People in small flats with hard floors want the daily dust and hair gone without buying a costly cleaning robot. They need a robot vacuum cleaner that sweeps, sucks and lightly wipes as it wanders, starts with one touch, and gets away from chair legs and walls without help. It must pass under low furniture and clean right up to skirting boards. The user empties it over a bin, without tools and without touching live parts.

It works indoors on dry tile, laminate and wood, among hair and fine sand. It charges from the 5 V, 0.5 A adapter that the seller already packs, with a 3.5 × 1.35 mm barrel plug. Buyers will sometimes plug in a 12 V or reversed adapter, and that must do no damage.

The maker moulds small plastic household goods. Its moulds can carry at most two side slides, and its line staff work with hand presses and screwdrivers: nothing may need adjusting or calibrating.

| Target or limit | Value |
|---|---|
| Yearly volume | 200,000 |
| Height | 70 mm at most |
| Width over everything | 270 mm at most |
| Swept path | wider than the body |
| Mass | 600 g at most |
| Travel speed | 0.15 m/s at least |
| Dust carried | 50 g |
| Suction | 200 Pa |
| Electrical rating | 3.7 V, 3.7 W |
| Running time per charge | 1 hour |
| Wrong adapter | 12 V or reversed, no damage |
| Safety | IEC 60335-2-2, including a locked motor |
| Factory cost | US$7 at most |

**Design reasoning**

**What the floor and the price ask**

At the 600 g limit the robot weighs 5.9 N. If about half rests on the driven wheels, rubber at a friction of 0.7 pushes with about 2 N before it slips. Suction needs a fast fan, while travel and sweeping need slow, strong shafts. An hour at 3.7 W takes 3.7 Wh.

US$7 settles the character of the machine. It can't pay for navigation, so the robot wanders, and getting away from an obstacle has to be mechanical.

**Turning away without a sensor**

Two gearmotors with a bumper and switches would steer well. They need a second motor and gear train, reversing electronics and a sprung shell, and they lose on cost. A turret with its own motor needs only one drive, but it must turn endlessly and would twist its leads. Laid along the axle, the 25 mm long motor also doesn't fit the 18 mm between the wheels.

So the motor stays in the chassis. A 2 mm steel shaft comes down through the turret's hollow neck, and its 12-tooth pinion drives a 22-tooth crown gear on the axle. While the tyres grip, they hold the turret straight: fixed to one axle, they can't roll opposite ways. When the body is blocked they slip, and the pinion carries the turret round until the wheels find a free way.

This needs an easy bearing. The nylon neck has two journals, 4.2 and 3.9 mm across, at the ends of an acetal boss 12 mm long, and a steel M4 washer takes the weight. The cap underneath clears the floor by 2.8 mm and rises at its edge like a ski.

**One motor for wheels and brushes**

Separate brush motors would add two motors and their wiring. Instead the drive shaft's 36-tooth gear meshes with an equal one, which gives the two brushes opposite senses. Round belts run from 10 mm to 22 mm pulleys, and slip if hair jams a brush.

The 130-size motor gives 0.7 mN m at about 6,600 rpm when pulsed at 70 per cent. Three stages, 12:32, 12:32 and 12:36, make 21.3 to 1. At 70 per cent efficiency the shaft gets 0.7 × 21.3 × 0.7 = 10 mN m at 310 rpm, and 39 mN m stalled. Slipping the tyres takes 2 N × 11 mm × 12/22 = 12 mN m, and the brushes about 6 more, so the tyres slip before the motor stalls. At stall the 2 mm shaft sees 16 × 39 / (π × 2³) = 25 MPa.

The brushes stand 72 mm either side of the middle and sweep a radius of 48 mm, so the path is 240 mm wide against a 225 mm body. Their inner tips pass 24 mm from the centreline, and the suction mouth reaches 29 mm.

**Air, dust and the bin**

The fan needs 1.75 mN m at 8,000 rpm, or 1.5 W, three times the drive's power. On a shared motor it would slow down whenever the wheels or brushes are loaded, so it has its own 260-size motor. The 56 mm impeller sits over this motor like a hat, which saves height. Its tip runs at 23.5 m/s, and 200 Pa is 30 per cent of ρu² = 660 Pa.

The duct narrows from 58 × 9 mm to about 360 mm². At an estimated 2.5 l/s the air rises at 7 m/s, enough for dust, hair and sand.

A drawer at the back would compete with the fan for space. The bin therefore lifts out from above: its deep part lies between turret and fan, with the filter lying flat above it, and its shallow shelf leads the filtered air back to the fan's inlet. It sits in a closed well of the shell, so cell, belts and leads stay covered when it is out. A foam ring squeezed sideways seals it to the fan without pushing up on the lid.

**Fitting it under 70 mm**

The drive motor stands with its front face 35 mm above the floor. Its pinion, the belts at 45.6 mm and the board at 49.6 mm lie above that level, and the rim ends at 60 mm. The touch key is a label on a closed deck, 1 mm thick there, with a spring electrode pressing from below.

**Materials and how they are made**

At 200,000 a year nearly every plastic piece is injection moulded, with walls mostly of 1.4 to 1.6 mm and draft on deep faces. Shell, lid and base are ABS for stiffness and looks. Bin, cover and brush hubs are PP. Gears, gearbox and pulleys are acetal, which runs on steel with a little grease, so there are no ball bearings. No mould needs more than two slides. The brush hubs are drilled afterwards, because their six tuft holes slope in six directions.

The two upright shafts and the axle are cold headed with a collar and a thicker seat, so each gear is pressed to a stop. Hubs on the shaft ends have blind bores and stop on their floors. There a hand press needs no gauge. Of the pressed hubs only the motor's pinion has no stop, and needs a fixed spacer to keep it 0.2 mm off the bearing boss.

Tyres are compression-moulded natural rubber. Gasket, filter cloth, label and mop are die cut. The scraper behind the mouth is an extruded TPE lip, cut to length. The mop hangs on hook-and-loop pads, and a creased film leaf lays it down with an estimated 0.5 N, so the wheels keep their load.

**Supply and leads**

One 18650 cell of 1,200 mAh holds 4.4 Wh and lies under a foam-lined strap. The charging inlet has a fuse, a diode against reversed adapters and a MOSFET that opens above 5.8 V and stands 20 V. Shunts let the controller stop both motors when the drive has stalled for 2 s or the fan for 0.3 s. The leads lie on the base outside the bin's well and cross no moving joint. Motors, cell, belts, socket, connectors, screws and tufts are bought.

**Assembly and service**

The gearbox is built as a unit with its turret and screwed to the base. The brush spindles go in from below; belts, fan, cell and board follow from above. The shell lies on its deck, the grille drops into its channels, the chassis goes in, and six screws close the case. Bin, lid, brushes and mop go on last and come off by hand.

**Check against the brief**

- Height: met, 60 mm. Width: met, 240 mm over the bristles, of 270 mm.
- Swept path: met, 240 mm against 225 mm.
- Skirting boards: met alongside, where the bristles reach 7.5 mm past the body; missed head-on, where they end 7.5 mm short of its front. The bristles must grow by that much, to 255 mm over all, or the brushes move forward.
- Mass: met by estimate, 450 g; a sum of the pieces gives up to 515 g. To be weighed.
- Speed: met by calculation. 310 rpm × 12/22 on 22 mm tyres is 0.19 m/s, against 0.15 m/s.
- Dust, 50 g: to be tested, in a bin of about 200 ml.
- Suction, 200 Pa: to be tested.
- Rating, 3.7 V and 3.7 W: the voltage is met; the power is narrowly missed. The motors alone take (0.7 × 0.45 + 0.7) A × 3.7 V = 3.8 W, so the fan must be pulsed or get a thriftier motor, and the power and suction be tested with it.
- Running time: 4.4 / 3.8 = 1.2 h with a new cell. To be tested, and an aged cell may fall short, below about 85 per cent of its capacity; a cell that holds more must be chosen.
- Wrong adapter: provided for, to be tested.
- Safety: missed, since the robot can drive off a landing. The rest of IEC 60335-2-2, with the locked motor, is provided for, to be tested.
- Volume: not shown. Moulding, heading and die cutting suit 200,000 a year, but cavities, cycle times and line times have to be worked out, also for 2.4 million tuft holes.
- Cost: not costed. The single drive, plain bores and absence of obstacle sensors serve it.

The model has no drop sensor yet, and a robot that drives off a landing can hit someone below. Before release it must sense a drop and stop short of it, tested with the turret at every angle, and this adds to a cost that is still open. To be worked out are the places from which sensors see the floor past brushes, wheels and mop, how far the robot rolls on once its drive is cut, and how it leaves the edge again.

I accept that rice and coarse grit stay on the floor. Two weak spots remain open. The turret's escape depends on friction and needs trials on real floors; if it sticks, its bearing or the tyres must change. If hair jams wheels and turret together, the full stall torque loads the small crown teeth close to acetal's yield until the controller cuts out. A full cell, at 4.2 V instead of 3.7 V, would add up to 14 per cent, so the controller then pulses the drive motor at only 70 × 3.7 / 4.2 = 62 per cent. The teeth must still be shown to survive this jam, or be made wider.

design.py (build123d, millimetres) builds the pieces and their assembly, and ends with product, the parts list, where each made piece names the folder of its shop programs. Its other words: bodies: what moves as one, the first standing still; joins: how the copies of a body hold; joints: a tree, each at 0 in the pose drawn; after: joints that move first; holds_by: the pair that keeps a setting, or hand, or load; stops: copies that meet at the end of a range; couples: gears, screws, belts and cables; followers: pushed along until they touch; rolls: how it runs on the floor; cables: drawn only; order: each copy with the way it comes from, and how far; show: about six seconds of the product at work; comes_out: pulls right out; along: threaded on before the wire is fixed; pushed: stays until it is moved on; in_place: wound, tied or threaded where it sits; limbs: a latch, tab or flap that bends as part of its piece; yearly: how many are made in a year; spec: the ratings, loads, sizes and flows of such a product; drives: what moves each axis; tools: tool points with their payload. Part 1 of 3:

FILE: design.py
"""Bump-and-go robot vacuum cleaner, 225 x 60. The key end (+y) is the front, the grille (-y) the rear."""
import math
from collections import namedtuple

from build123d import *


WALL = 1.6  # shell and base
THIN = 1.4  # bin, fan cover and gearbox
DRAFT = 0.7  # bosses, ribs and deep cores
LAND = 2.8  # the length of a moulded seat or journal that has no draft
SIDES = (-1, 1)
ADD, CUT, KEEP = Mode.ADD, Mode.SUBTRACT, Mode.INTERSECT
UP = (Align.CENTER, Align.CENTER, Align.MIN)
DOWN = (Align.CENTER, Align.CENTER, Align.MAX)


def tan(angle):
    return math.tan(math.radians(angle))


def polar(r, angle, about=(0, 0)):
    return about[0] + r * math.cos(math.radians(angle)), about[1] + r * math.sin(math.radians(angle))


def bearing(a, b):
    return math.degrees(math.atan2(b[1] - a[1], b[0] - a[0]))


# ---- Top shell
BODY_R, HEIGHT, SKIRT_Z, LEAN = 112.5, 60, 17, 3
DECK_Z, DECK_R = 59.5, 98.6
GROOVE_Z, GROOVE_R, RIM_R = 56.5, (100.3, 102.8), 104.3
NOTCH_W, NOTCH_ANGLE = 6.5, 71  # either side of the front
NOTCH_DEEP = 1.5  # each notch runs on down the wall
LID_R, LID_Y, LID_T, LID_GAP = 71.5, -8.5, WALL, 0.45
LID_Z = DECK_Z - LID_T
SCOOP_R, SCOOP_Y, SCOOP_UP, SCOOP_BLEND = 25, -71.5, 16.5, 2  # the finger recess is part of a ball
LID_LIP = 1.2  # the lid's edge is deeper over the recess
KEY_AT, KEY_D, KEY_T, KEY_FIELD, KEY_SINK = (0, 80), 12.8, 0.2, 15, 0.3  # the touch key: a label in a square field of the closed deck
KEY_UNDER = DECK_Z - KEY_SINK - 1  # there the deck is thin enough for the finger to be sensed and the LEDs to shine through
GRILLE_W, GRILLE_TOP, GRILLE_CORNER, GRILLE_FLANGE = 70, 43, 3, 3
SLOT_L, SLOT_H, SLOT_PITCH, SLOT_COUNT = 10.6, 1.3, (13.6, 3), (5, 8)
HEARTS = [(-27.2, 29, 12), (0, 33, 16), (27.2, 29, 12)]  # moulded beads: x, height of the lobes, width
WELL_Z, WELL_GAP, HINGE_BAY_Z = 44.2, 0.8, 51  # the bin lies in a closed well: its shelf, the room round the bin, and the floor under its hinge
PIT_WALL, PIT_GAP, PIT_Z, FAN_HOLE_R = 1.2, 0.6, 7.2, 19.3  # the well's deep part ends just above the base, with room for the stub of its gate
BAY_R, BAY_Y, BAY_W, LATCH_BAY = 70.5, 5, 24, 62  # finger bays either side of the bin's centre of mass, and the radius of the bay behind its latch
DETENT, DETENT_Z, DETENT_WINDOW, LEG_TIP = 0.55, 48, 11, 44.8  # the lid's legs catch so far in a window of each bay
LEG_R, LEG_T, LEG_ANGLE = BAY_R - 1.2, 1.1, math.degrees(math.asin((BAY_Y - LID_Y) / BAY_R))  # a leg's root, seen from the lid's middle
CASE_SCREWS = [polar(95, 60 * k) for k in range(6)]
CASE_JOINT_Z = 42

# ---- Base
UNDER_Z, FLAT_R, LIP_Z = 5, 101.5, 20
FLOOR_Z = UNDER_Z + WALL
TURRET, TURRET_WELL_R = (0, 67), 18
BRUSHES = [(s * 72, 57) for s in SIDES]
IDLERS = [(s * 63, -58) for s in SIDES]
WHEEL_R, IDLER_W, IDLER_PIN = 11, 7, 20
FORK_X, FORK_T, FORK_ROOT, FORK_BARB = (7.1, 9.15), 1.2, 18, 0.4  # a springy fork holds each end of an idler's pin
MOUTH_Y, MOUTH_L, MOUTH_W, DUCT_TOP, DUCT_TAPER = 33, 58, 9, 19, 5
SCRAPER_Y, SCRAPER_L, SCRAPER_T = 24.8, 64, 1.2
SCRAPER_SECTION = [(SCRAPER_Y + y, z) for y, z in ((-0.35, 0.15), (0.35, 0.15), (SCRAPER_T / 2, FLOOR_Z), (1.5, FLOOR_Z), (1.5, FLOOR_Z + WALL), (-3.9, FLOOR_Z + WALL), (-3.9, FLOOR_Z), (-SCRAPER_T / 2, FLOOR_Z))]
STRIP_Y, STRIP_W, STRIP_Z, STRIP_T, STRIP_SCREWS = 19.1, 14.2, 10.3, 1.5, [(x, 16.5) for x in (-26, 0, 26)]
CELL_X, CELL_Y, CELL_D, CELL_L = 79.5, -5.5, 18.4, 66  # an 18650 cell in its sleeve
CELL_Z = FLOOR_Z + 1 + CELL_D / 2
STRAP_Y, STRAP_Z, STRAP_SPAN, STRAP_W = -13, CELL_Z + 2, 30.5, 10
CUSHION_T = 2
STRAP_R = CELL_D / 2 + 0.7 * CUSHION_T  # the foam under the strap is squeezed by 30 per cent
STRAP_SCREWS = [(CELL_X + s * STRAP_SPAN / 2, STRAP_Y) for s in SIDES]
JACK = (105.8, 16, 30)
PADS, PAD_SIZE, PAD_T, PAD_SINK = [(s * 55, -1) for s in SIDES], (21, 27), 1, 0.5

# ---- Mop. Under its pads it hangs 2.25 clear of the floor. A leaf of film trails behind them and lays the cloth down with about 0.5 N, 0.15 N more for each mm that it is lifted.
MOP_W, MOP_T, MOP_CORNER, LEAF_T = 150, 1, 7, 0.25
MOP_FRONT, MOP_CREASE, MOP_HEEL, MOP_BACK, MOP_BEND = 14, -16, -40, -49, 20
MOP_Z = UNDER_Z + PAD_SINK - 2 * PAD_T - LEAF_T - MOP_T
MOP_SLOPE = math.degrees(math.atan2(MOP_Z, MOP_CREASE - MOP_HEEL))
LEAF_FREE = 9  # degrees that the leaf is creased further than it sits

# ---- Screws for plastics: thread, length, pilot, clearance hole, boss radius
BIG = dict(d=2.6, length=8, pilot=2.1, clear=2.9, boss=2.75)
SMALL = dict(d=2.2, length=6.5, pilot=1.75, clear=2.5, boss=2.3)

# ---- Motors: can, width over its flats, length, reach and place of the terminals; at 3.7 V, N m at best efficiency and at stall, and rpm without load
Motor = namedtuple("Motor", "d flats long tabs tab_x rated stall rpm")
M130 = Motor(20.1, 15.1, 25, 3, 6.6, 0.0007, 0.0037, 13000)  # drives wheels and brushes
M260 = Motor(24.2, 18.3, 27, 2, 8, 0.00175, 0.009, 10000)  # drives the fan
MOTOR_CAP, MOTOR_SHAFT_L, MOTOR_BOSS, MOTOR_BOSS_H = 5, 9, 6.1, 1.6
MOTOR_Z, FAN_MOTOR_Z = 35, 36  # front faces
MOTOR_SEAT, FAN_MOTOR_SEAT = MOTOR_Z - M130.long, FAN_MOTOR_Z - M260.long
DRIVE_DUTY = 0.7  # the controller pulses the drive motor, and starts both motors softly

# ---- Gearbox
MODULE, PRESSURE, SHIFT, BACKLASH = 0.5, 20, 0.3, 0.08
PINION_TEETH, CLUSTER_TEETH, OUTPUT_TEETH, CROWN_TEETH = 12, 32, 36, 22
SHAFT_D, RUN_BORE, PRESS_BORE = 2, 2.15, 1.94
SEAT_D, SEAT_BORE, COLLAR_D, COLLAR_T = 2.5, 2.44, 4, 0.7  # a gear passes freely over its shaft's end, and is pressed on a thicker seat up to a collar
CAP_T = 0.8  # hubs on the shafts' ends have blind bores, and stop on their floors
FACE, STEP, PINION_L = 2.5, 3, 4.6  # width of a wheel, from one level to the next, length of a pinion
BOX_Z, BOX_ROOF, OUTPUT_Z, END_PLAY = 25.2, 42, 32.4, 0.25
BOX_FLOOR, BOX_TOP = BOX_Z + THIN, BOX_ROOF + THIN
OUTPUT_HUB, OUTPUT_DISH, CLUSTER_DISH = 5.6, 1, 1
COLLAR_Z = OUTPUT_Z + OUTPUT_DISH
BOSS_TOP = COLLAR_Z - END_PLAY
STAGE = MODULE * ((PINION_TEETH + CLUSTER_TEETH) / 2 + SHIFT)
SLOW_GEAR = polar(MODULE * ((PINION_TEETH + OUTPUT_TEETH) / 2 + SHIFT), 180, TURRET)
FAST_GEAR = polar(STAGE, 180, SLOW_GEAR)
DRIVE_MOTOR = polar(STAGE, 180, FAST_GEAR)
BELT_SPAN = math.dist(TURRET, BRUSHES[1])
SECOND_ANGLE = bearing(TURRET, BRUSHES[1]) + math.degrees(math.acos(MODULE * OUTPUT_TEETH / 2 / BELT_SPAN))  # so that one belt fits both sides
SECOND = polar(MODULE * OUTPUT_TEETH, SECOND_ANGLE, TURRET)
BOX_OUTLINE = [(-44.5, 54, 5), (17, 54, 5), (17, 97, 9), (-8, 97, 9), (-8, 80, 4), (-44.5, 80, 5)]
BOX_SCREWS = [(-48.5, 72), (-15, 86), (21.5, 86), (21.5, 58)]
BOX_MOUNTS = [(-48.5, 60), (-27, 85), (26, 71)]
GEAR_PIN_L, GEAR_PIN_Z = 16, 27.4
BELT_D, BELT_Z, PULLEY_T, SMALL_PULLEY, LARGE_PULLEY = 1.5, 45.6, 3.4, 10, 22
PULLEY_Z = BELT_Z - PULLEY_T / 2
SHAFT_TOP, DRIVE_SHAFT_Z, SECOND_SHAFT_Z = PULLEY_Z + PULLEY_T, 15.1, 27.4

# ---- Turret
TURRET_R, TURRET_TOP, TURRET_FOOT = 16.5, BOX_Z - 1, 2.8
TURRET_SKID, TURRET_NOSE = 7.5, UNDER_Z + 0.2  # the tyres meet a low step first, and the cap rides up a higher one like a ski
TURRET_PINION_L, WASHER_T = 3.4, 0.8
TURRET_ROOF = DRIVE_SHAFT_Z + TURRET_PINION_L + END_PLAY
BOSS_FOOT = TURRET_ROOF + THIN + WASHER_T
NECK_D, NECK_PLAY = (4.2, 3.9), 0.12  # two thin journals at the ends of a boss 12 long, nylon in acetal: the pinion swings the turret up to a friction of 0.4
HOUSING = (16, 20.8)
TURRET_SCREWS = [(0, s * 9.7) for s in SIDES]
TYRE_X, TYRE_W, TYRE_SEAT, TYRE_RIB = 9, 4, 9, (1, 0.7)  # the rib, wide and high, lies in a groove of the tyre
AXLE_L = 2 * (TYRE_X + TYRE_W - CAP_T)
CROWN_R, CROWN_BACK, CROWN_HUB = (5.4, 6.6), 1.2, (-1.5, 4.2)
CROWN_ROOT = MODULE * (PINION_TEETH / 2 + SHIFT + 1.3)  # from the pinion's axis
CROWN_X = -CROWN_ROOT - CROWN_BACK
CROWN_RELIEF = 0.4  # a pocket in the cap's floor passes the stub of the gate on the crown's rim

# ---- Side brushes
HUB_R, HUB_Z, HUB_TOP, RECESS_Z = 14, 3.5, 10.7, 12.5
HUB_FLAT, HUB_CHINE = 7, (11.9, 4.2)  # the underside is a bowl, which rides over what it meets
STUB_AF, STUB_Z, JOURNALS, PULLEY_KEY = 7, HUB_Z + 0.6, (7, 6), (5.8, 4.5)
SOCKET_AF = STUB_AF + 0.15
SNAP_Z, SNAP, SNAP_SLOPE = HUB_TOP - 0.9, 0.35, 30  # the hub's beads: height, how far they catch, and the slope of their underside
TUFTS, TUFT_D, TUFT_ROOT, TUFT_Z, TUFT_DROOP, SWEEP_R = 6, 2, 8.3, 8.3, 25, 48

# ---- Fan
FAN, IMPELLER_R, IMPELLER_Z, BLADES, BLADE_TOP = (0, -57), 28, 21, 14, 34.5
SCROLL, SCROLL_R, SCROLL_TOP, TONGUE_ANGLE = (-4, -55.5), 34.5, 35.5, -62
OUTLET_X, OUTLET_R = 33, 107.6
FAN_SCREWS = [polar(44, a, SCROLL) for a in (45, 135, -35)] + [(-48, -71)]
IMPELLER_HUB = (FAN_MOTOR_Z + MOTOR_BOSS_H + 0.8, FAN_MOTOR_Z + MOTOR_SHAFT_L + 1)  # foot, top
MOTOR_SCREWS, MOTOR_POST, MOTOR_STRAP_W = [(FAN[0] + s * 18, FAN[1]) for s in SIDES], 14, 10
MOTOR_NIP = 0.25  # the screws draw the strap's ears down so far after it has met the can
MOTOR_EAR, ANVIL_D = MOTOR_POST + MOTOR_NIP, 3
INLET_R, SPIGOT_R, GASKET_Z, GASKET_T = 13, 14, 47.4, 3
GASKET_R, INLET_TOP = SPIGOT_R + GASKET_T, GASKET_Z + GASKET_T
BIN_SOCKET_R = SPIGOT_R + 0.7 * GASKET_T  # the bin slides over the foam and squeezes it sideways by 30 per cent, so that nothing lifts bin or lid
WIRE_GAP, FAN_WIRE_Y = 4, FAN[1] + 5.5

# ---- Dust bin
BIN_R, BIN_X, BIN_FRONT, BIN_BACK = 68, 61, 46, -17.2  # BIN_BACK ends the deep part
GRIP_R, GRIP_X = 11, 53  # a hollow in each side makes room for a finger, 16 across
BIN_Z, SHELF_Z, BIN_TOP, CHIMNEY_TOP = 12.2, 46.4, 55, 30
COVER_TOP, CATCH_Z = BIN_TOP + 2, SHELF_Z - 0.2
LEDGE_Z, BIN_STEP, BIN_CORNER = SHELF_Z + THIN, THIN + 0.5, 2.5
FILTER_BACK, CLOTH_T, FRAME_T, FRAME_INSET = -21, 1, 2, 0.4
HINGE_Y, HINGE_R, LUG_X, LUG_W, HINGE_PIN = 49, 2.5, 20, 5, 10
HINGE_Z = COVER_TOP - HINGE_R
LATCH_Y, LATCH_T, LATCH_W, HOOK_W, HOOK = LID_Y - BIN_R - 0.3, 1.2, 14, 8, 1.1

# ---- Board
BOARD_Y, BOARD_SIZE, BOARD_Z, BOARD_T = 80.5, (62, 33), 49.6, 1.2
BOARD_TOP = BOARD_Z + BOARD_T
BOARD_SCREWS = [(-15, 76.5), (11, 92.5)]
SPRING_D, SPRING_WIRE, SPRING_FREE, SPRING_HOLE = 9, 0.4, 10, 0.7  # the touch key's electrode is a soft spring that presses under the deck
Series = namedtuple("Series", "pitch reach deep high ends hole")  # side-entry headers: reach is from the pins to the mouth
PH, XH = Series(2, 6.25, 6, 4.8, 3.9, 0.75), Series(2.5, 9.2, 7, 6.1, 4.9, 0.95)  # JST PH, 2 A, and JST XH, 3 A
HEADERS = {"cell": (1, 78.5, 3, XH), "charge": (1, 88.5, 2, PH), "drive": (-1, 80, 2, PH), "fan": (-1, 88.5, 2, XH)}  # side, y, ways, series
WIRE_D, WIRE_BEND, WIRE_Z = 1.2, 4.2, FLOOR_Z + 0.9
CLIPS = [(-64.7, 20, 3.4), (-64.7, -20, 3.4), (36.5, 68, 7.8)]  # x, y, gap
BUNDLE, TIE_Z = (40.6, 85.5), 37  # either side, the leads are tied to a case screw's tower
LANE_R = 70  # on the floor they pass between the bin's well and the brushes


# ---------------------------------------------------------------- features
def outline(corners):
    """A polygon of (x, y) or (x, y, radius) corners."""
    with BuildSketch() as sketch:
        with BuildLine():
            Polyline(*[c[:2] for c in corners], close=True)
        make_face()
        for x, y, *radius in corners:
            if radius:
                fillet(sketch.vertices().sort_by_distance((x, y, 0))[0], radius[0])
    return sketch.sketch


def plate(at, wide, long, corner=0):
    with BuildSketch() as sketch, Locations(at):
        RectangleRounded(wide, long, corner) if corner else Rectangle(wide, long)
    return sketch.sketch


def grown(shape, by):
    with BuildSketch() as sketch:
        add(shape)
        offset(amount=by)
    return sketch.sketch


def repeat(solid, at, mode):
    """Adds or cuts a feature at one place, or at each of a list of places."""
    with Locations(*(at if isinstance(at, list) else [at])):
        return add(solid, mode=mode)


def spin(corners, at=(0, 0), mode=ADD):
    """Revolves an outline of (r, z) about an upright axis."""
    return repeat(revolve(Plane.XZ * outline(corners), Axis.Z, mode=Mode.PRIVATE), at, mode)


def prism(shape, start, end, draft=0, mode=ADD):
    """Extrudes a sketch from one height to another; with draft it narrows toward the end."""
    faces = [Pos(0, 0, start) * (f if (f.normal_at().Z > 0) == (end > start) else -f) for f in shape.faces()]
    return extrude(faces, abs(end - start), taper=draft, mode=mode)


def post(at, root, tip, r, draft=DRAFT, mode=ADD):
    """A round boss or core pin, of radius r at its tip."""
    return spin([(0, root), (r + abs(tip - root) * tan(draft), root), (r, tip), (0, tip)], at, mode)


def bore(at, mouth, floor, d, lead=0.3):
    """A straight hole with a lead-in at its mouth."""
    inward = math.copysign(lead, floor - mouth)
    return spin([(0, mouth), *([(d / 2 + lead, mouth)] if lead else []), (d / 2, mouth + inward), (d / 2, floor), (0, floor)], at, CUT)


def pilot(at, mouth, floor, screw):
    """A cored hole in which a screw forms its thread; it has its size half a screw's length in."""
    inward, r = math.copysign(0.25, floor - mouth), screw["pilot"] / 2 + screw["length"] / 2 * tan(DRAFT)
    return spin([(0, mouth), (r + 0.25, mouth), (r, mouth + inward), (r - abs(floor - mouth) * tan(DRAFT), floor), (0, floor)], at, CUT)


def bush(at, mouth, end, d):
    """A plain bearing: a short straight land behind the mouth, opening with draft beyond it."""
    way, land = math.copysign(1, end - mouth), min(LAND, abs(end - mouth) - 0.5)
    return spin([(0, mouth), (d / 2 + 0.3, mouth), (d / 2, mouth + 0.3 * way), (d / 2, mouth + land * way), (d / 2 + (abs(end - mouth) - land) * tan(DRAFT), end), (0, end)], at, CUT)


def seat_bore(at, mouth, floor, d):
    """A blind hole from above that narrows with draft to a straight land at its floor."""
    r = d / 2 + (mouth - floor - LAND) * tan(1)
    return spin([(0, mouth), (r + 0.3, mouth), (r, mouth - 0.3), (d / 2, floor + LAND), (d / 2, floor), (0, floor)], at, CUT)


def rib(at, wide, long, root, tip, mode=ADD):
    """A drafted rib, wide by long at its tip."""
    more = 2 * abs(tip - root) * tan(DRAFT)
    return repeat(prism(plate((0, 0), wide + more, long + more), root, tip, DRAFT, Mode.PRIVATE), at, mode)


def across(shape, x0, x1, mode=ADD):
    """Extrudes a sketch of (y, z) from x0 to x1."""
    return extrude(Plane.YZ.offset(x0) * shape, x1 - x0, dir=(1, 0, 0), mode=mode)


def along(shape, y0, y1, mode=ADD):
    """Extrudes a sketch of (x, z) from y0 to y1."""
    return extrude(Plane.XZ.offset(-y0) * shape, y1 - y0, dir=(0, 1, 0), mode=mode)


def disc(at, r):
    with BuildSketch() as sketch, Locations(at):
        Circle(r)
    return sketch.sketch


def wall_r(z, inset=0):
    return BODY_R - inset - (z - SKIRT_Z) * tan(LEAN)


def wall_band(outer, inner, low=SKIRT_Z, high=HEIGHT):
    """The section of a layer of the side wall, between two depths under its outside."""
    return [(wall_r(low, inner), low), (wall_r(low, outer), low), (wall_r(high, outer), high), (wall_r(high, inner), high)]


def flatted(at, d, flats):
    """A circle with two flats that face x."""
    with BuildSketch() as sketch, Locations(at):
        Circle(d / 2)
        Rectangle(flats, d + 1, mode=KEEP)
    return sketch.sketch


def motor_pocket(motor, at, seat, top, fit):
    """The room for a motor: a straight band holds the foot of its can."""
    band = seat + MOTOR_CAP - 0.2
    mouth = 0.12 + 2 * (top - band - LAND) * tan(DRAFT)
    with BuildPart() as pocket:
        for more, start, end, draft in ((mouth, top, band + LAND, DRAFT), (mouth + 0.6, top, top - 0.7, 27), (fit, band, band + LAND, 0), (-0.7, band, seat, DRAFT)):
            prism(flatted((0, 0), motor.d + more, motor.flats + more), start, end, draft)
    return Pos(*at) * pocket.part


def wrap(r1, r2, span):
    """The closed line round two circles, the first at the origin and the second on +x."""
    angle = math.degrees(math.acos((r1 - r2) / span))
    near, far = ([polar(r, s * angle, (x, 0)) for s in SIDES] for r, x in ((r1, 0), (r2, span)))
    with BuildLine() as line:
        Line(near[1], far[1])
        ThreePointArc(far[1], (span + r2, 0), far[0])
        Line(far[0], near[0])
        ThreePointArc(near[0], (-r1, 0), near[1])
    return line.wire()


def teeth(count, shift=0):
    """An involute spur gear's outline, with a tooth on +x."""
    pitch = MODULE * count / 2
    base, root, tip = pitch * math.cos(math.radians(PRESSURE)), pitch + MODULE * (shift - 1.25), pitch + MODULE * (shift + 1)
    start = max(base, root + 0.1)
    flank = [(r, tooth_angle(count, shift, r)) for r in (start, (start + tip) / 2, tip)]
    foot, turn = flank[0][1] + math.degrees(0.08 / root), 360 / count
    rising, falling = ([polar(r, s * a) for r, a in flank] for s in SIDES)
    with BuildLine() as tooth:
        Line(polar(root, -foot), rising[0])
        ThreePointArc(*rising)
        Line(rising[2], falling[2])
        ThreePointArc(*falling[::-1])
        Polyline(falling[0], polar(root, foot), polar(root, turn - foot))
    with BuildSketch() as sketch:
        make_face([Rot(0, 0, k * turn) * edge for k in range(count) for edge in tooth.edges()])
    return sketch.sketch


def tooth_angle(count, shift, r):
    """Half the angle that a tooth spans at radius r."""
    pitch, pressure = MODULE * count / 2, math.radians(PRESSURE)
    here = math.acos(min(pitch * math.cos(pressure) / r, 1))
    thick = MODULE * (math.pi / 2 + 2 * shift * math.tan(pressure)) - BACKLASH / 2
    return math.degrees(thick / 2 / pitch + math.tan(pressure) - pressure - math.tan(here) + here)


def meshed(phase, count, toward, mate):
    """How a gear of mate teeth is turned to mesh with one that it lies toward."""
    return toward + 180 + 180 / mate - (phase - toward) * count / mate


# ---------------------------------------------------------------- skin
def bin_outline(inset=0, back=None, grips=True):
    with BuildSketch() as sketch:
        add(disc((0, LID_Y), BIN_R - inset))
        rear = -BODY_R if back is None else back
        add(outline([(inset - BIN_X, rear), (BIN_X - inset, rear), (BIN_X - inset, BIN_FRONT - inset), (inset - BIN_X, BIN_FRONT - inset)]), mode=KEEP)
        fillet(sketch.vertices(), 9 - inset)
        if grips:
            add([disc((s * (GRIP_X + GRIP_R), BAY_Y), GRIP_R + inset) for s in SIDES], mode=CUT)
            fillet([v for v in sketch.vertices() if abs(math.dist((abs(v.X), v.Y), (GRIP_X + GRIP_R, BAY_Y)) - GRIP_R - inset) < 0.01], max(5.2 - inset, 0.5))
    return sketch.sketch


def pit_outline(more=0):
    return bin_outline(BIN_STEP - PIT_GAP - more, BIN_BACK - PIT_GAP - more, grips=False)


def finger_bays(more=0):
    with BuildSketch() as sketch:
        add(disc((0, LID_Y), BAY_R + more))
        add(plate((0, BAY_Y), 2 * BODY_R, BAY_W + 2 * more), mode=KEEP)
    return sketch.sketch


def bin_well(outside=False):
    """The room for the bin, for two fingers, for its latch and its hinge; or the outside of the walls round that room."""
    wall, floor = (WALL, THIN) if outside else (0, 0)
    with BuildPart() as well:
        for shape in (bin_outline(-WELL_GAP - wall, grips=False), finger_bays(wall), disc((0, LID_Y - LID_R + LATCH_BAY - 0.2), LATCH_BAY + wall)):
            prism(shape, LID_Z, WELL_Z - floor, 1)
        prism(plate((0, HINGE_Y - 5), 2 * (LUG_X + LUG_W + 2 + wall), 2 * (HINGE_R + 7 + wall), 3 + wall), LID_Z, HINGE_BAY_Z - floor, 1)
        prism(pit_outline(PIT_WALL if outside else 0), WELL_Z, PIT_Z if outside else PIT_Z - 1, 1)
    return well.part


def detent_windows():
    """The outer wall of each finger bay is open below DETENT_Z."""
    with BuildPart() as windows:
        rib([(s * BAY_R, BAY_Y) for s in SIDES], 12, DETENT_WINDOW, WELL_Z - THIN - 1, DETENT_Z)
        post((0, LID_Y), WELL_Z - THIN - 1, DETENT_Z, BAY_R - 0.5, 2, CUT)
    return windows.part


def grille_outline(more=0, low=SKIRT_Z - 1):
    x, top, splay = GRILLE_W / 2 + more, GRILLE_TOP + more, (GRILLE_TOP + more - low) * tan(1)
    return outline([(-x - splay, low), (x + splay, low), (x, top, GRILLE_CORNER + more), (-x, top, GRILLE_CORNER + more)])


def notch_cutter(more=0):
    """One notch, on +x: across the rim and down the wall."""
    half, floor, start = NOTCH_W / 2 + more, GROOVE_Z - more, sum(GROOVE_R) / 2
    side = [(half + 3, HEIGHT + 1), (half + 3, HEIGHT + 0.4), (half, HEIGHT - 0.2, 1.2), (half - 0.3, floor), (half - 1, 0)]
    with BuildPart() as cutter:
        along(outline([(start, HEIGHT + 1), (start, floor), (wall_r(floor, NOTCH_DEEP + more), floor), (wall_r(0, NOTCH_DEEP + more), 0), (BODY_R + 5, 0), (BODY_R + 5, HEIGHT + 1)]), -10, 10)
        across(outline([*side, *[(-y, *rest) for y, *rest in side[::-1]]]), start - 1, BODY_R + 6, KEEP)
    return cutter.part


def scoop_ball(r):
    with BuildPart() as ball, Locations((0, SCOOP_Y, DECK_Z + SCOOP_UP)):
        Sphere(r, rotation=(0, 90, 0))
    return ball.part


def scoop():
    """The ball's hollow, blended into the deck."""
    rim = math.sqrt(SCOOP_R ** 2 - SCOOP_UP ** 2)
    with BuildSketch() as section:
        add(disc((0, DECK_Z + SCOOP_UP), SCOOP_R))
        add(plate((0, DECK_Z + SCOOP_R), 2 * rim + 4, 2 * SCOOP_R))
        add(outline([(0, 0), (rim + 2, 0), (rim + 2, DECK_Z + 1), (0, DECK_Z + 1)]), mode=KEEP)
        fillet(section.vertices().sort_by_distance((rim, DECK_Z, 0))[0], SCOOP_BLEND)
    with BuildPart() as hollow:
        revolve(Rot(0, 0, 90) * (Plane.XZ * section.sketch), Axis.Z)
    return Pos(0, SCOOP_Y) * hollow.part


NOTCHES = [90 + s * NOTCH_ANGLE for s in SIDES]


def make_top_shell():
    under, slope, seam = DECK_Z - WALL, 1, LID_R + LID_GAP
    with BuildPart() as room:
        spin([(0, SKIRT_Z - 1), (wall_r(SKIRT_Z - 1, WALL), SKIRT_Z - 1), (wall_r(HEIGHT - WALL, WALL), HEIGHT - WALL, 0.5), (RIM_R + slope, HEIGHT - WALL), (GROOVE_R[1] + slope, GROOVE_Z - WALL),
              (GROOVE_R[0] - slope, GROOVE_Z - WALL), (DECK_R - slope, under), (0, under)])
        for angle in NOTCHES:
            add(Rot(0, 0, angle) * notch_cutter(WALL), mode=CUT)
        post((0, LID_Y), DECK_Z, LID_Z - WALL, seam + WALL, 10, CUT)
        add(scoop_ball(SCOOP_R + WALL), mode=CUT)
        post(CASE_SCREWS, DECK_Z, CASE_JOINT_Z, BIG["boss"], mode=CUT)
    with BuildPart() as keepers:  # two channels take the grille's flange
        x = GRILLE_W / 2 + GRILLE_FLANGE + 1
        behind = -math.sqrt(wall_r(GRILLE_TOP + GRILLE_FLANGE, WALL + THIN + 0.3) ** 2 - (x - 1.5) ** 2)
        for s in SIDES:
            prism(outline([(s * (x - 2), behind), (s * x, behind), (s * x, behind - 6), (s * (x + 2), behind - 6), (s * (x + 2), behind + 2), (s * (x - 2), behind + 2)]), HEIGHT - 1, LIP_Z + 8, DRAFT)
    with BuildPart() as shell:
        spin([(0, SKIRT_Z), (BODY_R, SKIRT_Z), (wall_r(HEIGHT), HEIGHT, 1.5), (RIM_R, HEIGHT, 1.4), (GROOVE_R[1], GROOVE_Z, 0.8), (GROOVE_R[0], GROOVE_Z, 0.8), (DECK_R, DECK_Z, 2.5), (0, DECK_Z)])
        for angle in NOTCHES:
            add(Rot(0, 0, angle) * notch_cutter(), mode=CUT)
        add(room.part - keepers.part, mode=CUT)
        post((0, LID_Y), DECK_Z + 1, LID_Z, seam, 1, CUT)
        add(bin_well(outside=True))
        add(bin_well(), mode=CUT)
        add(detent_windows(), mode=CUT)
        post(FAN, WELL_Z - THIN, WELL_Z, FAN_HOLE_R, 2, CUT)
        add(scoop(), mode=CUT)
        prism(plate(KEY_AT, KEY_FIELD, KEY_FIELD, 2.5), DECK_Z, DECK_Z - KEY_SINK, 30, CUT)
        post(KEY_AT, under, KEY_UNDER, KEY_D / 2, 60, CUT)
        along(grille_outline(0.15), -BODY_R - 1, -DECK_R, CUT)
        across(disc(JACK[1:], 4.5), JACK[0], BODY_R + 1, CUT)  # the charging plug goes in here
        pilot(CASE_SCREWS, CASE_JOINT_Z, under + 0.2, BIG)
    return shell.part


def make_lid():
    wall = BAY_R - (LID_Z - DETENT_Z) * tan(1)
    section = [(LEG_R - LEG_T, LID_Z), (LEG_R, LID_Z), (wall - 0.25, DETENT_Z + 0.25), (wall + DETENT, DETENT_Z - DETENT), (wall - 0.45, LEG_TIP), (wall - 1.15, LEG_TIP)]
    with BuildPart() as blade:
        along(outline(section), -BAY_W, BAY_W)
    with BuildPart() as legs:  # each is a flat V, which turns the lid into its place from 8 degrees off
        with Locations(*[upright((0, LID_Y), 0, 90 - s * (90 - LEG_ANGLE)) for s in SIDES]):
            add(blade.part)
        across(outline([(BAY_Y + s * half, z) for s, half, z in ((-1, BAY_W / 2 - 0.3, LID_Z), (1, BAY_W / 2 - 0.3, LID_Z), (1, 1.2, LEG_TIP), (-1, 1.2, LEG_TIP))]), -LID_R, LID_R, KEEP)
    with BuildPart() as lip:
        spin([(LID_R - 1.2, LID_Z), (LID_R, LID_Z), (LID_R - 0.05, LID_Z - LID_LIP), (LID_R - 1.1, LID_Z - LID_LIP)], (0, LID_Y))
        add(scoop_ball(SCOOP_R - 0.6), mode=KEEP)
    with BuildPart() as lid:
        spin([(0, LID_Z), (LID_R, LID_Z), (LID_R - 0.05, DECK_Z, 0.3), (0, DECK_Z)], (0, LID_Y))
        spin([(0.8, DECK_Z), (0.9, DECK_Z - 0.25), (1.7, DECK_Z - 0.25), (2, DECK_Z)], (0, LID_Y), CUT)  # the gate's dimple
        spin([(39.5, LID_Z), (40.5, LID_Z), (40.4, COVER_TOP + 0.3), (39.6, COVER_TOP + 0.3)], (0, LID_Y))  # keeps the bin in when the robot is turned over
        add([legs.part, lip.part])
    return lid.part


def heart(x, z, wide):
    r = wide / 3.8
    with BuildSketch() as sketch:
        with BuildLine():
            for s in SIDES:
                centre = (x + s * (wide / 2 - r), z)
                cheek = polar(r, 90 - s * 125, centre)
                ThreePointArc((x, z + math.sqrt(r * r - (wide / 2 - r) ** 2)), polar(r, 90 - s * 30, centre), cheek)
                Line(cheek, (x, cheek[1] - abs(cheek[0] - x) * tan(50)))
        make_face()
    return sketch.sketch


def make_grille():
    y0, y1 = -BODY_R - 2, -DECK_R
    with BuildSketch() as beads:
        for x, z, wide in HEARTS:
            add(grown(heart(x, z, wide - 2), 1))
            add(heart(x, z, wide - 2), mode=CUT)
    with BuildSketch() as slots:
        with Locations((0, (SKIRT_Z + GRILLE_TOP) / 2 - 0.3)), GridLocations(*SLOT_PITCH, *SLOT_COUNT):
            SlotOverall(SLOT_L, SLOT_H)
        add(beads.sketch, mode=CUT)
    with BuildPart() as relief:
        spin(wall_band(-0.4, WALL / 2))
        along(beads.sketch, y0, y1, KEEP)
    with BuildPart() as flange:  # lies behind the wall and stands on the base's lip
        spin(wall_band(WALL + 0.1, WALL + THIN, LIP_Z))
        along(grille_outline(GRILLE_FLANGE - 0.5) - grille_outline(-1.6, 0), y0, y1, KEEP)
    with BuildPart() as root:
        spin(wall_band(WALL / 2, WALL + THIN / 2, LIP_Z))
        along(grille_outline() - grille_outline(-1.6, 0), y0, y1, KEEP)
    with BuildPart() as grille:
        spin(wall_band(0, WALL))
        along(grille_outline(), y0, y1, KEEP)
        add([root.part, flange.part, relief.part])
        along(Sketch([f for f in slots.faces() if f.area > 2.5]), y0, y1, CUT)
    return grille.part


def make_key():
    """A self-adhesive label that marks where to touch."""
    with BuildPart() as key:
        prism(disc((0, 0), KEY_D / 2), 0, KEY_T)
    return key.part


# ---------------------------------------------------------------- base
def scroll_outline(more=0):
    """The inside of the fan's scroll and its outlet."""
    left, tongue = polar(SCROLL_R, 180, SCROLL), polar(SCROLL_R, TONGUE_ANGLE, SCROLL)
    with BuildSketch() as sketch:
        with BuildLine():
            ThreePointArc(tongue, polar(SCROLL_R, 60, SCROLL), left)
            Polyline(left, (left[0], -80), (-OUTLET_X, -100), (-OUTLET_X, -125), (OUTLET_X, -125), (OUTLET_X, -100), tongue)
        make_face()
        for corner, r in ((tongue, 2.2), ((left[0], -80), 30), ((-OUTLET_X, -100), 10), ((OUTLET_X, -100), 3)):
            fillet(sketch.vertices().sort_by_distance((*corner, 0))[0], r)
    return grown(sketch.sketch, more) if more else sketch.sketch


def wheel_pocket(more):
    r, wide = WHEEL_R + 1.5 + more, IDLER_W + 1.6 + 2 * more
    with BuildSketch() as arch:
        with BuildLine():
            a, b = (polar(r, angle, (0, WHEEL_R)) for angle in (3, 177))
            splay = (a[1] - UNDER_Z) * tan(3)
            ThreePointArc(a, (0, WHEEL_R + r), b)
            Polyline(b, (b[0] - splay, UNDER_Z), (a[0] + splay, UNDER_Z), a)
        make_face()
    with BuildPart() as pocket:
        across(arch.sketch, -wide, wide)
        rib((0, 0), wide, 4 * r, UNDER_Z, WHEEL_R + r + 1, KEEP)
    return pocket.part


def pin_slot():
    """An idler's pin goes up this slot in the pocket's walls, and carries the robot at its top."""
    r = SHAFT_D / 2
    with BuildSketch() as sketch:
        with BuildLine():
            ThreePointArc((r, WHEEL_R), (0, WHEEL_R + r), (-r, WHEEL_R))
            Polyline((-r, WHEEL_R), (-r - 0.3, UNDER_Z), (r + 0.3, UNDER_Z), (r, WHEEL_R))
        make_face()
    with BuildPart() as slot:
        across(sketch.sketch, -FORK_X[0] + 0.5, FORK_X[0] - 0.5)
    return slot.part


def fork_slits():
    """They part the forks' fingers from the pocket's walls."""
    with BuildPart() as slits:
        rib([(s * (FORK_X[0] - 0.55), 0) for s in SIDES], 1.1, SHAFT_D + 2 * FORK_T + 0.5, UNDER_Z, FORK_ROOT)
    return slits.part


def fork_windows():
    """The floor is open under the forks, up to the crest of their barbs."""
    inner, outer = FORK_X[0] - 0.5, IDLER_PIN / 2 + 0.15
    with BuildPart() as windows:
        rib([(s * (inner + outer) / 2, 0) for s in SIDES], outer - inner, SHAFT_D + 2 * FORK_T + 0.7, UNDER_Z, WHEEL_R - 1)
    return windows.part


def pin_forks():
    """Four fingers, 8 long, hang beside the pocket and snap under the pin; they strain by 1.1 per cent."""
    inner, crest, top = SHAFT_D / 2 + 0.05, SHAFT_D / 2 - FORK_BARB, FORK_ROOT + 2.5
    finger = [(inner + 0.1, top), (inner, WHEEL_R - 0.85), (crest, WHEEL_R - 0.85), (crest, WHEEL_R - 1.15), (inner + 0.25, WHEEL_R - 2.5), (inner + FORK_T + 0.1, WHEEL_R - 2.5), (inner + FORK_T - 0.02, top)]
    with BuildPart() as forks:
        for s in SIDES:
            across(outline([(s * y, z) for y, z in finger]), -IDLER_PIN, IDLER_PIN)
        rib([(s * (FORK_X[1] - 2.15), 0) for s in SIDES], 4, 8, FLOOR_Z, top, KEEP)
        rib((0, 0), 2 * FORK_X[0], 8, UNDER_Z, FORK_ROOT, CUT)
    return forks.part


def duct_outline(z, more=0):
    """The inside of the suction duct at a height."""
    more -= (z - UNDER_Z) * tan(DUCT_TAPER)
    return plate((0, MOUTH_Y), MOUTH_L + 2 * more, MOUTH_W + 2 * more, 3 + more)


def make_base():
    rim, knee = wall_r(SKIRT_Z, WALL + 0.25), SKIRT_Z - 0.6
    journal = [d / 2 + 0.12 for d in JOURNALS]
    boss_top = PULLEY_Z - END_PLAY
    with BuildPart() as walls:  # the fan's scroll, and all else that is trimmed to the bowl
        prism(scroll_outline(WALL + 0.3), UNDER_Z, SCROLL_TOP, DRAFT)
        prism(scroll_outline(), SCROLL_TOP, UNDER_Z, DRAFT, CUT)
        rib((SCROLL[0] - SCROLL_R, FAN_WIRE_Y), 8, WIRE_GAP, SCROLL_TOP, UNDER_Z, CUT)
        rib((JACK[0] - 1, JACK[1]), 1.8, 17, UNDER_Z, JACK[2] + 5)  # carries the charging socket
        rib([(JACK[0] - 5, JACK[1] + s * 6) for s in SIDES], 8, 1.1, UNDER_Z, JACK[2] - 7.5)  # two gussets take the plug's push
        across(outline([(JACK[1] - 3.9, JACK[2] + 6), (JACK[1] - 3.7, JACK[2] - 4.05, 3.2), (JACK[1] + 3.7, JACK[2] - 4.05, 3.2), (JACK[1] + 3.9, JACK[2] + 6)]), JACK[0] - 4, JACK[0] + 2, CUT)
        post(BRUSHES, UNDER_Z, RECESS_Z + WALL, HUB_R + 2.5 + WALL, 6)  # domes over the brushes
        spin([(0, FLOOR_Z - 0.5), (FLAT_R, FLOOR_Z - 0.5), (rim - 0.8, knee), (rim - 0.8, LIP_Z - 0.5), (OUTLET_R + 0.6, LIP_Z - 0.5), (OUTLET_R, SCROLL_TOP + 1), (0, SCROLL_TOP + 1)], mode=KEEP)
    with BuildPart() as cradle:
        for y in (-24, 24):
            rib((CELL_X, CELL_Y + y), CELL_D + 3, 1.2, FLOOR_Z, CELL_Z - 3)
        along(disc((CELL_X, CELL_Z + 0.1), CELL_D / 2 + 0.1), CELL_Y - CELL_L, CELL_Y + CELL_L, CUT)
        for s in SIDES:
            rib((CELL_X, CELL_Y + s * (CELL_L / 2 + 0.9)), 12, 1.2, FLOOR_Z, CELL_Z - 4)
    with BuildPart() as nest:  # takes the fan motor's end cap, with 0.1 of play all round
        mouth = FAN_MOTOR_SEAT + MOTOR_CAP - 0.4
        prism(flatted(FAN, M260.d + 2.2, M260.flats + 2.2), FLOOR_Z, mouth, DRAFT)
        for more, start, end, draft in ((-0.7, mouth, FAN_MOTOR_SEAT, DRAFT), (-0.2, mouth, mouth - 0.6, 27), (-3, FAN_MOTOR_SEAT, FLOOR_Z, 1)):
            prism(flatted(FAN, M260.d + more, M260.flats + more), start, end, draft, CUT)
        rib((FAN[0] - M260.flats / 2, FAN_WIRE_Y), 8, WIRE_GAP, mouth + 1, FLOOR_Z, CUT)
    with BuildPart() as base:
        spin([(0, UNDER_Z), (FLAT_R, UNDER_Z, 3), (rim, knee), (rim, knee + 1.4), (rim - 0.2, LIP_Z), (rim - 1.5, LIP_Z), (rim - 1.6, knee + 0.6), (FLAT_R - 0.7, FLOOR_Z, 1.5), (0, FLOOR_Z)])
        for angle in NOTCHES:
            add(Rot(0, 0, angle) * prism(plate((rim, 0), 6, NOTCH_W + 4), SKIRT_Z, LIP_Z + 1, mode=Mode.PRIVATE), mode=CUT)
        add([walls.part, cradle.part, nest.part])
        # Well of the drive turret, and the posts of the gearbox.
        post(TURRET, FLOOR_Z, BOX_Z, TURRET_WELL_R + THIN)
        post(TURRET, UNDER_Z, BOX_Z, TURRET_WELL_R, mode=CUT)
        for places, top in ((BOX_MOUNTS, BOX_Z), (FAN_SCREWS, SCROLL_TOP), (STRAP_SCREWS, STRAP_Z)):
            post(places, FLOOR_Z, top, BIG["boss"])
            pilot(places, top, top - BIG["length"] - 1, BIG)
            post(places, UNDER_Z, top - BIG["length"] - 2.2, 1.35, mode=CUT)
        # Posts of the fan motor's strap, and the hole for an anvil under its shaft while the impeller is pressed on.
        post(MOTOR_SCREWS, FLOOR_Z, MOTOR_POST, SMALL["boss"])
        pilot(MOTOR_SCREWS, MOTOR_POST, UNDER_Z, SMALL)
        bore(FAN, UNDER_Z, FLOOR_Z, ANVIL_D)
        # Towers of the six case screws, each with a cup for the shell's boss.
        post(CASE_SCREWS, FLOOR_Z, CASE_JOINT_Z + 1.5, 4.3)
        post(CASE_SCREWS, UNDER_Z, CASE_JOINT_Z - WALL, 2.9, mode=CUT)
        post(CASE_SCREWS, CASE_JOINT_Z + 1.5, CASE_JOINT_Z, BIG["boss"] + 0.15, 12, CUT)
        bore(CASE_SCREWS, CASE_JOINT_Z - WALL, CASE_JOINT_Z, BIG["clear"], 0)
        # Recess and plain bearing of each brush.
        post(BRUSHES, UNDER_Z, RECESS_Z, HUB_R + 2.6, 6, CUT)
        post(BRUSHES, RECESS_Z, boss_top, journal[1] + 1.5, 1)
        rib(BRUSHES, 1, 15, RECESS_Z + WALL, 26)
        rib(BRUSHES, 15, 1, RECESS_Z + WALL, 26)
        spin([(0, RECESS_Z), (journal[0] + 0.3, RECESS_Z), (journal[0], RECESS_Z + 0.3), (journal[0], RECESS_Z + LAND), (journal[1], boss_top - LAND), (journal[1], boss_top), (0, boss_top)], BRUSHES, CUT)
        # Pockets of the idler wheels.
        repeat(wheel_pocket(WALL), IDLERS, ADD)
        rib([(x + s * (IDLER_PIN / 2 + 0.85), y) for x, y in IDLERS for s in SIDES], 1.2, 3, FLOOR_Z, WHEEL_R + 1)  # stop the pins' ends
        for room in (pin_slot(), fork_slits(), fork_windows()):
            repeat(room, IDLERS, CUT)
        repeat(pin_forks(), IDLERS, ADD)
        repeat(wheel_pocket(0), IDLERS, CUT)
        # Suction duct, the scraper's slit and the bosses of its clamp strip.
        prism(duct_outline(UNDER_Z, THIN), UNDER_Z, DUCT_TOP, DUCT_TAPER)
        prism(duct_outline(UNDER_Z), UNDER_Z, DUCT_TOP + 1, DUCT_TAPER, CUT)
        prism(plate((0, SCRAPER_Y), SCRAPER_L + 0.4, SCRAPER_T + 0.3), UNDER_Z, FLOOR_Z, mode=CUT)
        post(STRIP_SCREWS, FLOOR_Z, STRIP_Z, SMALL["boss"], 2)
        pilot(STRIP_SCREWS, STRIP_Z, UNDER_Z, SMALL)
        # The mop's pads lie in shallow fields; the bin stands on two ribs; the wires lie between pairs of fins.
        for at in PADS:
            prism(plate(at, PAD_SIZE[0] + 1.5, PAD_SIZE[1] + 1.5, 1.5), UNDER_Z, UNDER_Z + PAD_SINK, 30, CUT)
        rib([(s * 44, 6) for s in SIDES], 1.1, 38, FLOOR_Z, BIN_Z)
        rib([(x + s * (gap / 2 + 0.55), y) for x, y, gap in CLIPS for s in SIDES], 1.1, 5, FLOOR_Z, FLOOR_Z + 4.5)
    return base.part


def make_scraper():
    with BuildPart() as scraper:
        across(outline(SCRAPER_SECTION), -SCRAPER_L / 2, SCRAPER_L / 2)
    return scraper.part


def make_clamp_strip():
    with BuildPart() as strip:
        prism(plate((0, STRIP_Y), SCRAPER_L + 4, STRIP_W, 2.5), STRIP_Z, STRIP_Z + STRIP_T)
        rib((0, SCRAPER_Y - 2), SCRAPER_L, 1.2, STRIP_Z, FLOOR_Z + WALL - 0.3)  # bites into the scraper's flange
        rib((0, STRIP_Y - STRIP_W / 2 + 0.7), SCRAPER_L - 2, 1.1, STRIP_Z, FLOOR_Z)  # the heel stands on the base
        bore(STRIP_SCREWS, STRIP_Z, STRIP_Z + 2, SMALL["clear"], 0)
    return strip.part


def make_cell_strap():
    with BuildPart() as strap:
        along(disc((0, CELL_Z), STRAP_R + WALL), -STRAP_W, STRAP_W)
        prism(plate((0, 0), 2 * STRAP_SPAN, 2 * STRAP_W), STRAP_Z, STRAP_Z + WALL)
        prism(plate((0, 0), STRAP_SPAN + 7, STRAP_W, 3), STRAP_Z, CELL_Z + CELL_D, 1.5, KEEP)
        along(disc((0, CELL_Z), STRAP_R), -STRAP_W, STRAP_W, CUT)
        for s in SIDES:
            bore((s * STRAP_SPAN / 2, 0), STRAP_Z, STRAP_Z + WALL, BIG["clear"], 0)
    return strap.part


def make_idler_wheel():
    half, r = IDLER_W / 2, SHAFT_D / 2 + 0.1
    side = [(WHEEL_R - 0.02, 0.6), (WHEEL_R - 0.4, half - 0.3, 1), (WHEEL_R - 1.8, half - 0.3), (WHEEL_R - 1.9, 0.8), (2.7, 0.8), (2.6, half + 0.5), (r + 0.3, half + 0.5), (r, half + 0.2)]
    with BuildPart() as wheel:
        spin([(WHEEL_R, 0), *side, *[(p[0], -p[1], *p[2:]) for p in side[::-1]]])
    return wheel.part


def mop_layer(above, thick, back):
    """A layer of the mop, so far above the cloth's underside: level under the pads, down to the floor, and along it."""
    def line(up):
        shift = up * tan(MOP_SLOPE / 2)
        points = [(MOP_FRONT, MOP_Z + up), (MOP_CREASE - shift, MOP_Z + up, MOP_BEND + up - above), (MOP_HEEL - shift, up, MOP_BEND + thick - up + above), (MOP_BACK, up)]
        return points if back < MOP_HEEL else [*points[:2], points[2][:2]]

    with BuildPart() as layer:
        across(outline([*line(above), *line(above + thick)[::-1]]), -MOP_W, MOP_W)
        prism(plate((0, (MOP_FRONT + back) / 2), MOP_W, MOP_FRONT - back, MOP_CORNER), -1, UNDER_Z, mode=KEEP)
    return layer.part


def make_mop_cloth():
    return mop_layer(0, MOP_T, MOP_BACK)


def make_mop_leaf():
    return mop_layer(MOP_T, LEAF_T, MOP_HEEL + 1)


# ---------------------------------------------------------------- gearbox
def eared(ears, shape):
    """An outline with a round ear reaching out to each screw."""
    with BuildSketch() as sketch:
        add(shape)
        for at in ears:
            near = shape.faces()[0].closest_points(Vertex(*at, 0))[0]
            reach = math.dist(at, (near.X, near.Y)) + 3
            with Locations(Location(polar(reach / 2, bearing(at, (near.X, near.Y)), at), bearing(at, (near.X, near.Y)))):
                SlotCenterToCenter(reach, 8.4)
    return sketch.sketch


def make_gearbox_floor():
    foot = MOTOR_SEAT - THIN
    with BuildPart() as floor:
        prism(eared(BOX_SCREWS + BOX_MOUNTS, outline(BOX_OUTLINE)) + disc(TURRET, TURRET_WELL_R + THIN), BOX_Z, BOX_FLOOR)
        low, high = ((d + NECK_PLAY) / 2 for d in NECK_D)  # the turret's boss reaches down between its wheels, and up into the output gear
        post(TURRET, BOX_FLOOR, BOSS_TOP, high + 1.2, 2)
        post(TURRET, BOX_Z, BOSS_FOOT, low + 1.1, 4)
        spin([(0, BOSS_FOOT), (low + 0.3, BOSS_FOOT), (low, BOSS_FOOT + 0.3), (low, BOSS_FOOT + LAND), (high, BOSS_TOP - LAND), (high, BOSS_TOP), (0, BOSS_TOP)], TURRET, CUT)
        for at, level in ((SLOW_GEAR, 0), (FAST_GEAR, 1)):
            top = OUTPUT_Z + level * STEP - 0.2
            post(at, BOX_FLOOR, top, 2.3)
            bore(at, top, GEAR_PIN_Z, PRESS_BORE)
        post(SECOND, BOX_FLOOR, BOSS_TOP, 2.6)
        seat_bore(SECOND, BOSS_TOP, SECOND_SHAFT_Z - 0.4, RUN_BORE)
        # The motor stands in a cup, its terminals through the bottom.
        prism(flatted(DRIVE_MOTOR, M130.d + 3.2, M130.flats + 3.2), BOX_Z, foot, DRAFT)
        add(motor_pocket(M130, DRIVE_MOTOR, MOTOR_SEAT, BOX_FLOOR, 0.06), mode=CUT)
        prism(plate(DRIVE_MOTOR, 9, 2 * M130.tab_x + 2.4, 1.5), foot, MOTOR_SEAT, mode=CUT)
        post(BOX_SCREWS, BOX_Z, BOX_FLOOR - BIG["length"] - 0.6, BIG["boss"])
        pilot(BOX_SCREWS, BOX_FLOOR, BOX_FLOOR - BIG["length"] + 0.6, BIG)
        post(BOX_MOUNTS, BOX_Z, BOX_Z - 1.5, 4.1, 1)  # cups that find the base's posts
        post(BOX_MOUNTS, BOX_Z - 1.5, BOX_Z, BIG["boss"] + 0.12, 10, CUT)
        bore(BOX_MOUNTS, BOX_Z, BOX_FLOOR, BIG["clear"], 0)
    return floor.part

def make_gearbox_cover():
    with BuildPart() as cover:
        prism(eared(BOX_SCREWS, outline(BOX_OUTLINE)), BOX_FLOOR, BOX_FLOOR + THIN)
        prism(outline(BOX_OUTLINE), BOX_FLOOR + THIN, BOX_TOP, 1)
        prism(grown(outline(BOX_OUTLINE), -THIN), BOX_FLOOR, BOX_ROOF, 1, CUT)
        post([TURRET, SECOND], BOX_ROOF, OUTPUT_Z + OUTPUT_HUB + END_PLAY, RUN_BORE / 2 + 1.25)
        bush([TURRET, SECOND], OUTPUT_Z + OUTPUT_HUB + END_PLAY, BOX_TOP, RUN_BORE)
        for at, level in ((SLOW_GEAR, 1), (FAST_GEAR, 2)):  # blind holes steady the gears' pins and keep them down
            mouth, end = OUTPUT_Z + level * STEP + FACE + END_PLAY, GEAR_PIN_Z + GEAR_PIN_L + 0.2
            post(at, BOX_ROOF, mouth, SHAFT_D / 2 + 1.25)
            post(at, BOX_TOP, end + 1, SHAFT_D / 2 + 1.1)
            bore(at, mouth, end, SHAFT_D + 0.04)
        bore(DRIVE_MOTOR, BOX_ROOF, BOX_TOP, 3.2, 0)
        for s in SIDES:  # these ribs hold the motor down, and its pinion in mesh
            rib((DRIVE_MOTOR[0], DRIVE_MOTOR[1] + s * 8.8), 1.1, 6, BOX_ROOF, MOTOR_Z)
            rib((DRIVE_MOTOR[0] - M130.flats / 2 - 0.85, DRIVE_MOTOR[1] + s * 4), 1.6, 1.1, BOX_ROOF, MOTOR_Z - 3)
        bore(BOX_SCREWS, BOX_FLOOR, BOX_FLOOR + THIN, BIG["clear"], 0)
        post(BOARD_SCREWS, BOX_TOP, BOARD_Z, SMALL["boss"])
        pilot(BOARD_SCREWS, BOARD_Z, BOX_TOP - 0.2, SMALL)
        post((KEY_AT[0] - 5, KEY_AT[1] - 2), BOX_TOP, BOARD_Z, 1.2)  # backs the board under the key
    return cover.part


def make_pinion():
    with BuildPart() as pinion:
        prism(teeth(PINION_TEETH, SHIFT), 0, PINION_L)
        bore((0, 0), 0, PINION_L, PRESS_BORE)
    return pinion.part


def make_turret_pinion():
    """The shaft's foot stands at z = 0. The turret hangs on this pinion when the robot is lifted."""
    with BuildPart() as pinion:
        prism(teeth(PINION_TEETH, SHIFT), -CAP_T, TURRET_PINION_L)
        bore((0, 0), TURRET_PINION_L, 0, PRESS_BORE)
    return pinion.part


def make_cluster_gear():
    with BuildPart() as gear:
        prism(teeth(PINION_TEETH, SHIFT), -0.15, STEP)
        prism(teeth(CLUSTER_TEETH), STEP, STEP + FACE)
        spin([(3.9, STEP + FACE), (4, STEP + FACE - CLUSTER_DISH), (5.8, STEP + FACE - CLUSTER_DISH), (5.9, STEP + FACE)], mode=CUT)
        bore((0, 0), -0.15, STEP + FACE, RUN_BORE)
    return gear.part


def make_output_gear():
    with BuildPart() as gear:
        prism(teeth(OUTPUT_TEETH), 0, FACE)
        post((0, 0), FACE, OUTPUT_HUB, 2.8)
        post((0, 0), 0, OUTPUT_DISH, 6.8, 5, CUT)
        post((0, 0), OUTPUT_DISH, OUTPUT_DISH + COLLAR_T, COLLAR_D / 2 + 0.08, 3, CUT)
        bore((0, 0), OUTPUT_DISH + COLLAR_T, OUTPUT_HUB, SEAT_BORE)
    return gear.part


def make_shaft(length):
    """A pin of 2 mm wire. The knurls under pressed hubs are rolled, and not drawn."""
    with BuildPart() as shaft:
        Cylinder(SHAFT_D / 2, length, align=UP)
        chamfer(shaft.edges().filter_by(GeomType.CIRCLE), 0.2)
    return shaft.part


def shaft_profile(length, collar, hub):
    """Half the section of a headed shaft: a journal up to the collar, a seat for a hub so long, and a journal again."""
    r, seat = SHAFT_D / 2, collar + COLLAR_T
    return [(0, 0), (r - 0.2, 0), (r, 0.2), (r, collar), (COLLAR_D / 2, collar), (COLLAR_D / 2, seat), (SEAT_D / 2, seat), (SEAT_D / 2, seat + hub - 0.5), (r, seat + hub),
            (r, length - 0.2), (r - 0.2, length), (0, length)]


def make_headed_shaft(length, collar, hub):
    with BuildPart() as shaft:
        spin(shaft_profile(length, collar, hub))
    return shaft.part


DRIVE_SHAFT, SECOND_SHAFT = ((SHAFT_TOP - foot, COLLAR_Z - foot, OUTPUT_HUB - OUTPUT_DISH - COLLAR_T) for foot in (DRIVE_SHAFT_Z, SECOND_SHAFT_Z))
AXLE = (AXLE_L, AXLE_L / 2 - CROWN_X - CROWN_HUB[1] - COLLAR_T, CROWN_HUB[1] - CROWN_HUB[0])  # from its right end


def make_drive_shaft():
    return make_headed_shaft(*DRIVE_SHAFT)


def make_second_shaft():
    return make_headed_shaft(*SECOND_SHAFT)


def make_axle():
    return make_headed_shaft(*AXLE)


def make_hinge_pin():
    return make_shaft(HINGE_PIN)


def pulley_rim(d):
    """A blank with a round groove for the belt, whose middle runs on diameter d."""
    groove = 0.55 * BELT_D
    Cylinder(d / 2 + 0.6, PULLEY_T, align=UP)
    with Locations((0, 0, PULLEY_T / 2)):
        Torus(d / 2 + groove - BELT_D / 2, groove, mode=CUT)
    spin([(d / 2 + 0.1, PULLEY_T / 2 - groove + 0.02), (d / 2 + 1, PULLEY_T / 2 - groove - 0.1), (d / 2 + 1, PULLEY_T / 2 + groove + 0.1), (d / 2 + 0.1, PULLEY_T / 2 + groove - 0.02)], mode=CUT)


def make_small_pulley():
    with BuildPart() as pulley:
        pulley_rim(SMALL_PULLEY)
        post((0, 0), PULLEY_T, PULLEY_T + CAP_T, 2.2, 10)
        bore((0, 0), 0, PULLEY_T, PRESS_BORE)
    return pulley.part


def make_large_pulley():
    with BuildPart() as pulley:
        pulley_rim(LARGE_PULLEY)
        spin([(4.6, PULLEY_T), (4.7, 1.5), (8.7, 1.5), (8.8, PULLEY_T)], mode=CUT)
        prism(flatted((0, 0), *[size + 0.15 for size in PULLEY_KEY]), 0, PULLEY_T, DRAFT, CUT)
    return pulley.part


# ---------------------------------------------------------------- turret
def housing(inset=0):
    return plate((0, 0), HOUSING[0] - 2 * inset, HOUSING[1] - 2 * inset, 2.5 - inset)


def make_turret_body():
    """Its neck rises from a sunk roof, whose hollow holds the thrust washer's grease and keeps the floor's dust from it."""
    under, roof, top = TURRET_TOP - THIN, TURRET_ROOF + THIN, BOSS_TOP - 0.05
    low, high = (d / 2 for d in NECK_D)
    with BuildPart() as body:
        post((0, 0), under, TURRET_TOP, TURRET_R, 1)
        prism(housing(-0.15), under, WHEEL_R, DRAFT)
        prism(housing(THIN), WHEEL_R, TURRET_ROOF, DRAFT, CUT)
        prism(housing(THIN - 0.1), TURRET_TOP, roof, DRAFT, CUT)
        spin([(0, roof), (low, roof), (low, BOSS_FOOT + LAND), (high, top - LAND), (high, top - 0.3), (high - 0.15, top), (0, top)])
        bush((0, 0), TURRET_ROOF, top, RUN_BORE)
        post(TURRET_SCREWS, under, WHEEL_R - 1, SMALL["boss"])
        pilot(TURRET_SCREWS, WHEEL_R - 1, under - 1, SMALL)
        across(disc((0, WHEEL_R), RUN_BORE / 2), -TURRET_R, TURRET_R, CUT)
    return body.part


def ski(up=0):
    """The underside of the turret's cap, or a face so far above it."""
    return [(0, TURRET_FOOT + up), (TURRET_SKID, TURRET_FOOT + up), (TURRET_R, TURRET_NOSE + up)]


def make_turret_cap():
    thick = 1.2  # it clears the crown gear
    with BuildPart() as cap:
        prism(housing(-0.08), TURRET_FOOT, WHEEL_R, DRAFT)
        prism(housing(THIN), WHEEL_R, TURRET_FOOT, DRAFT, CUT)
        post(TURRET_SCREWS, TURRET_FOOT, WHEEL_R, 3.5)
        spin([*ski(thick / 2), (TURRET_R, 0), (0, 0)], mode=CUT)
        spin([*ski(), *ski(thick)[::-1]])
        prism(plate((CROWN_X + CROWN_BACK / 2, 0), 3, 7, 1), TURRET_FOOT + thick, TURRET_FOOT + thick - CROWN_RELIEF, 30, CUT)
        for s in SIDES:
            prism(plate((s * (TYRE_X + 4.5), 0), 10, 21, 1), 0, WHEEL_R, mode=CUT)
        post(TURRET_SCREWS, TURRET_FOOT, WHEEL_R - 2.5, 2.3, mode=CUT)
        post(TURRET_SCREWS, WHEEL_R, WHEEL_R - 1, SMALL["boss"] + 0.08, 8, CUT)
        bore(TURRET_SCREWS, WHEEL_R - 2.5, WHEEL_R, SMALL["clear"], 0)
        across(disc((0, WHEEL_R), RUN_BORE / 2), -TURRET_R, TURRET_R, CUT)
    return cap.part
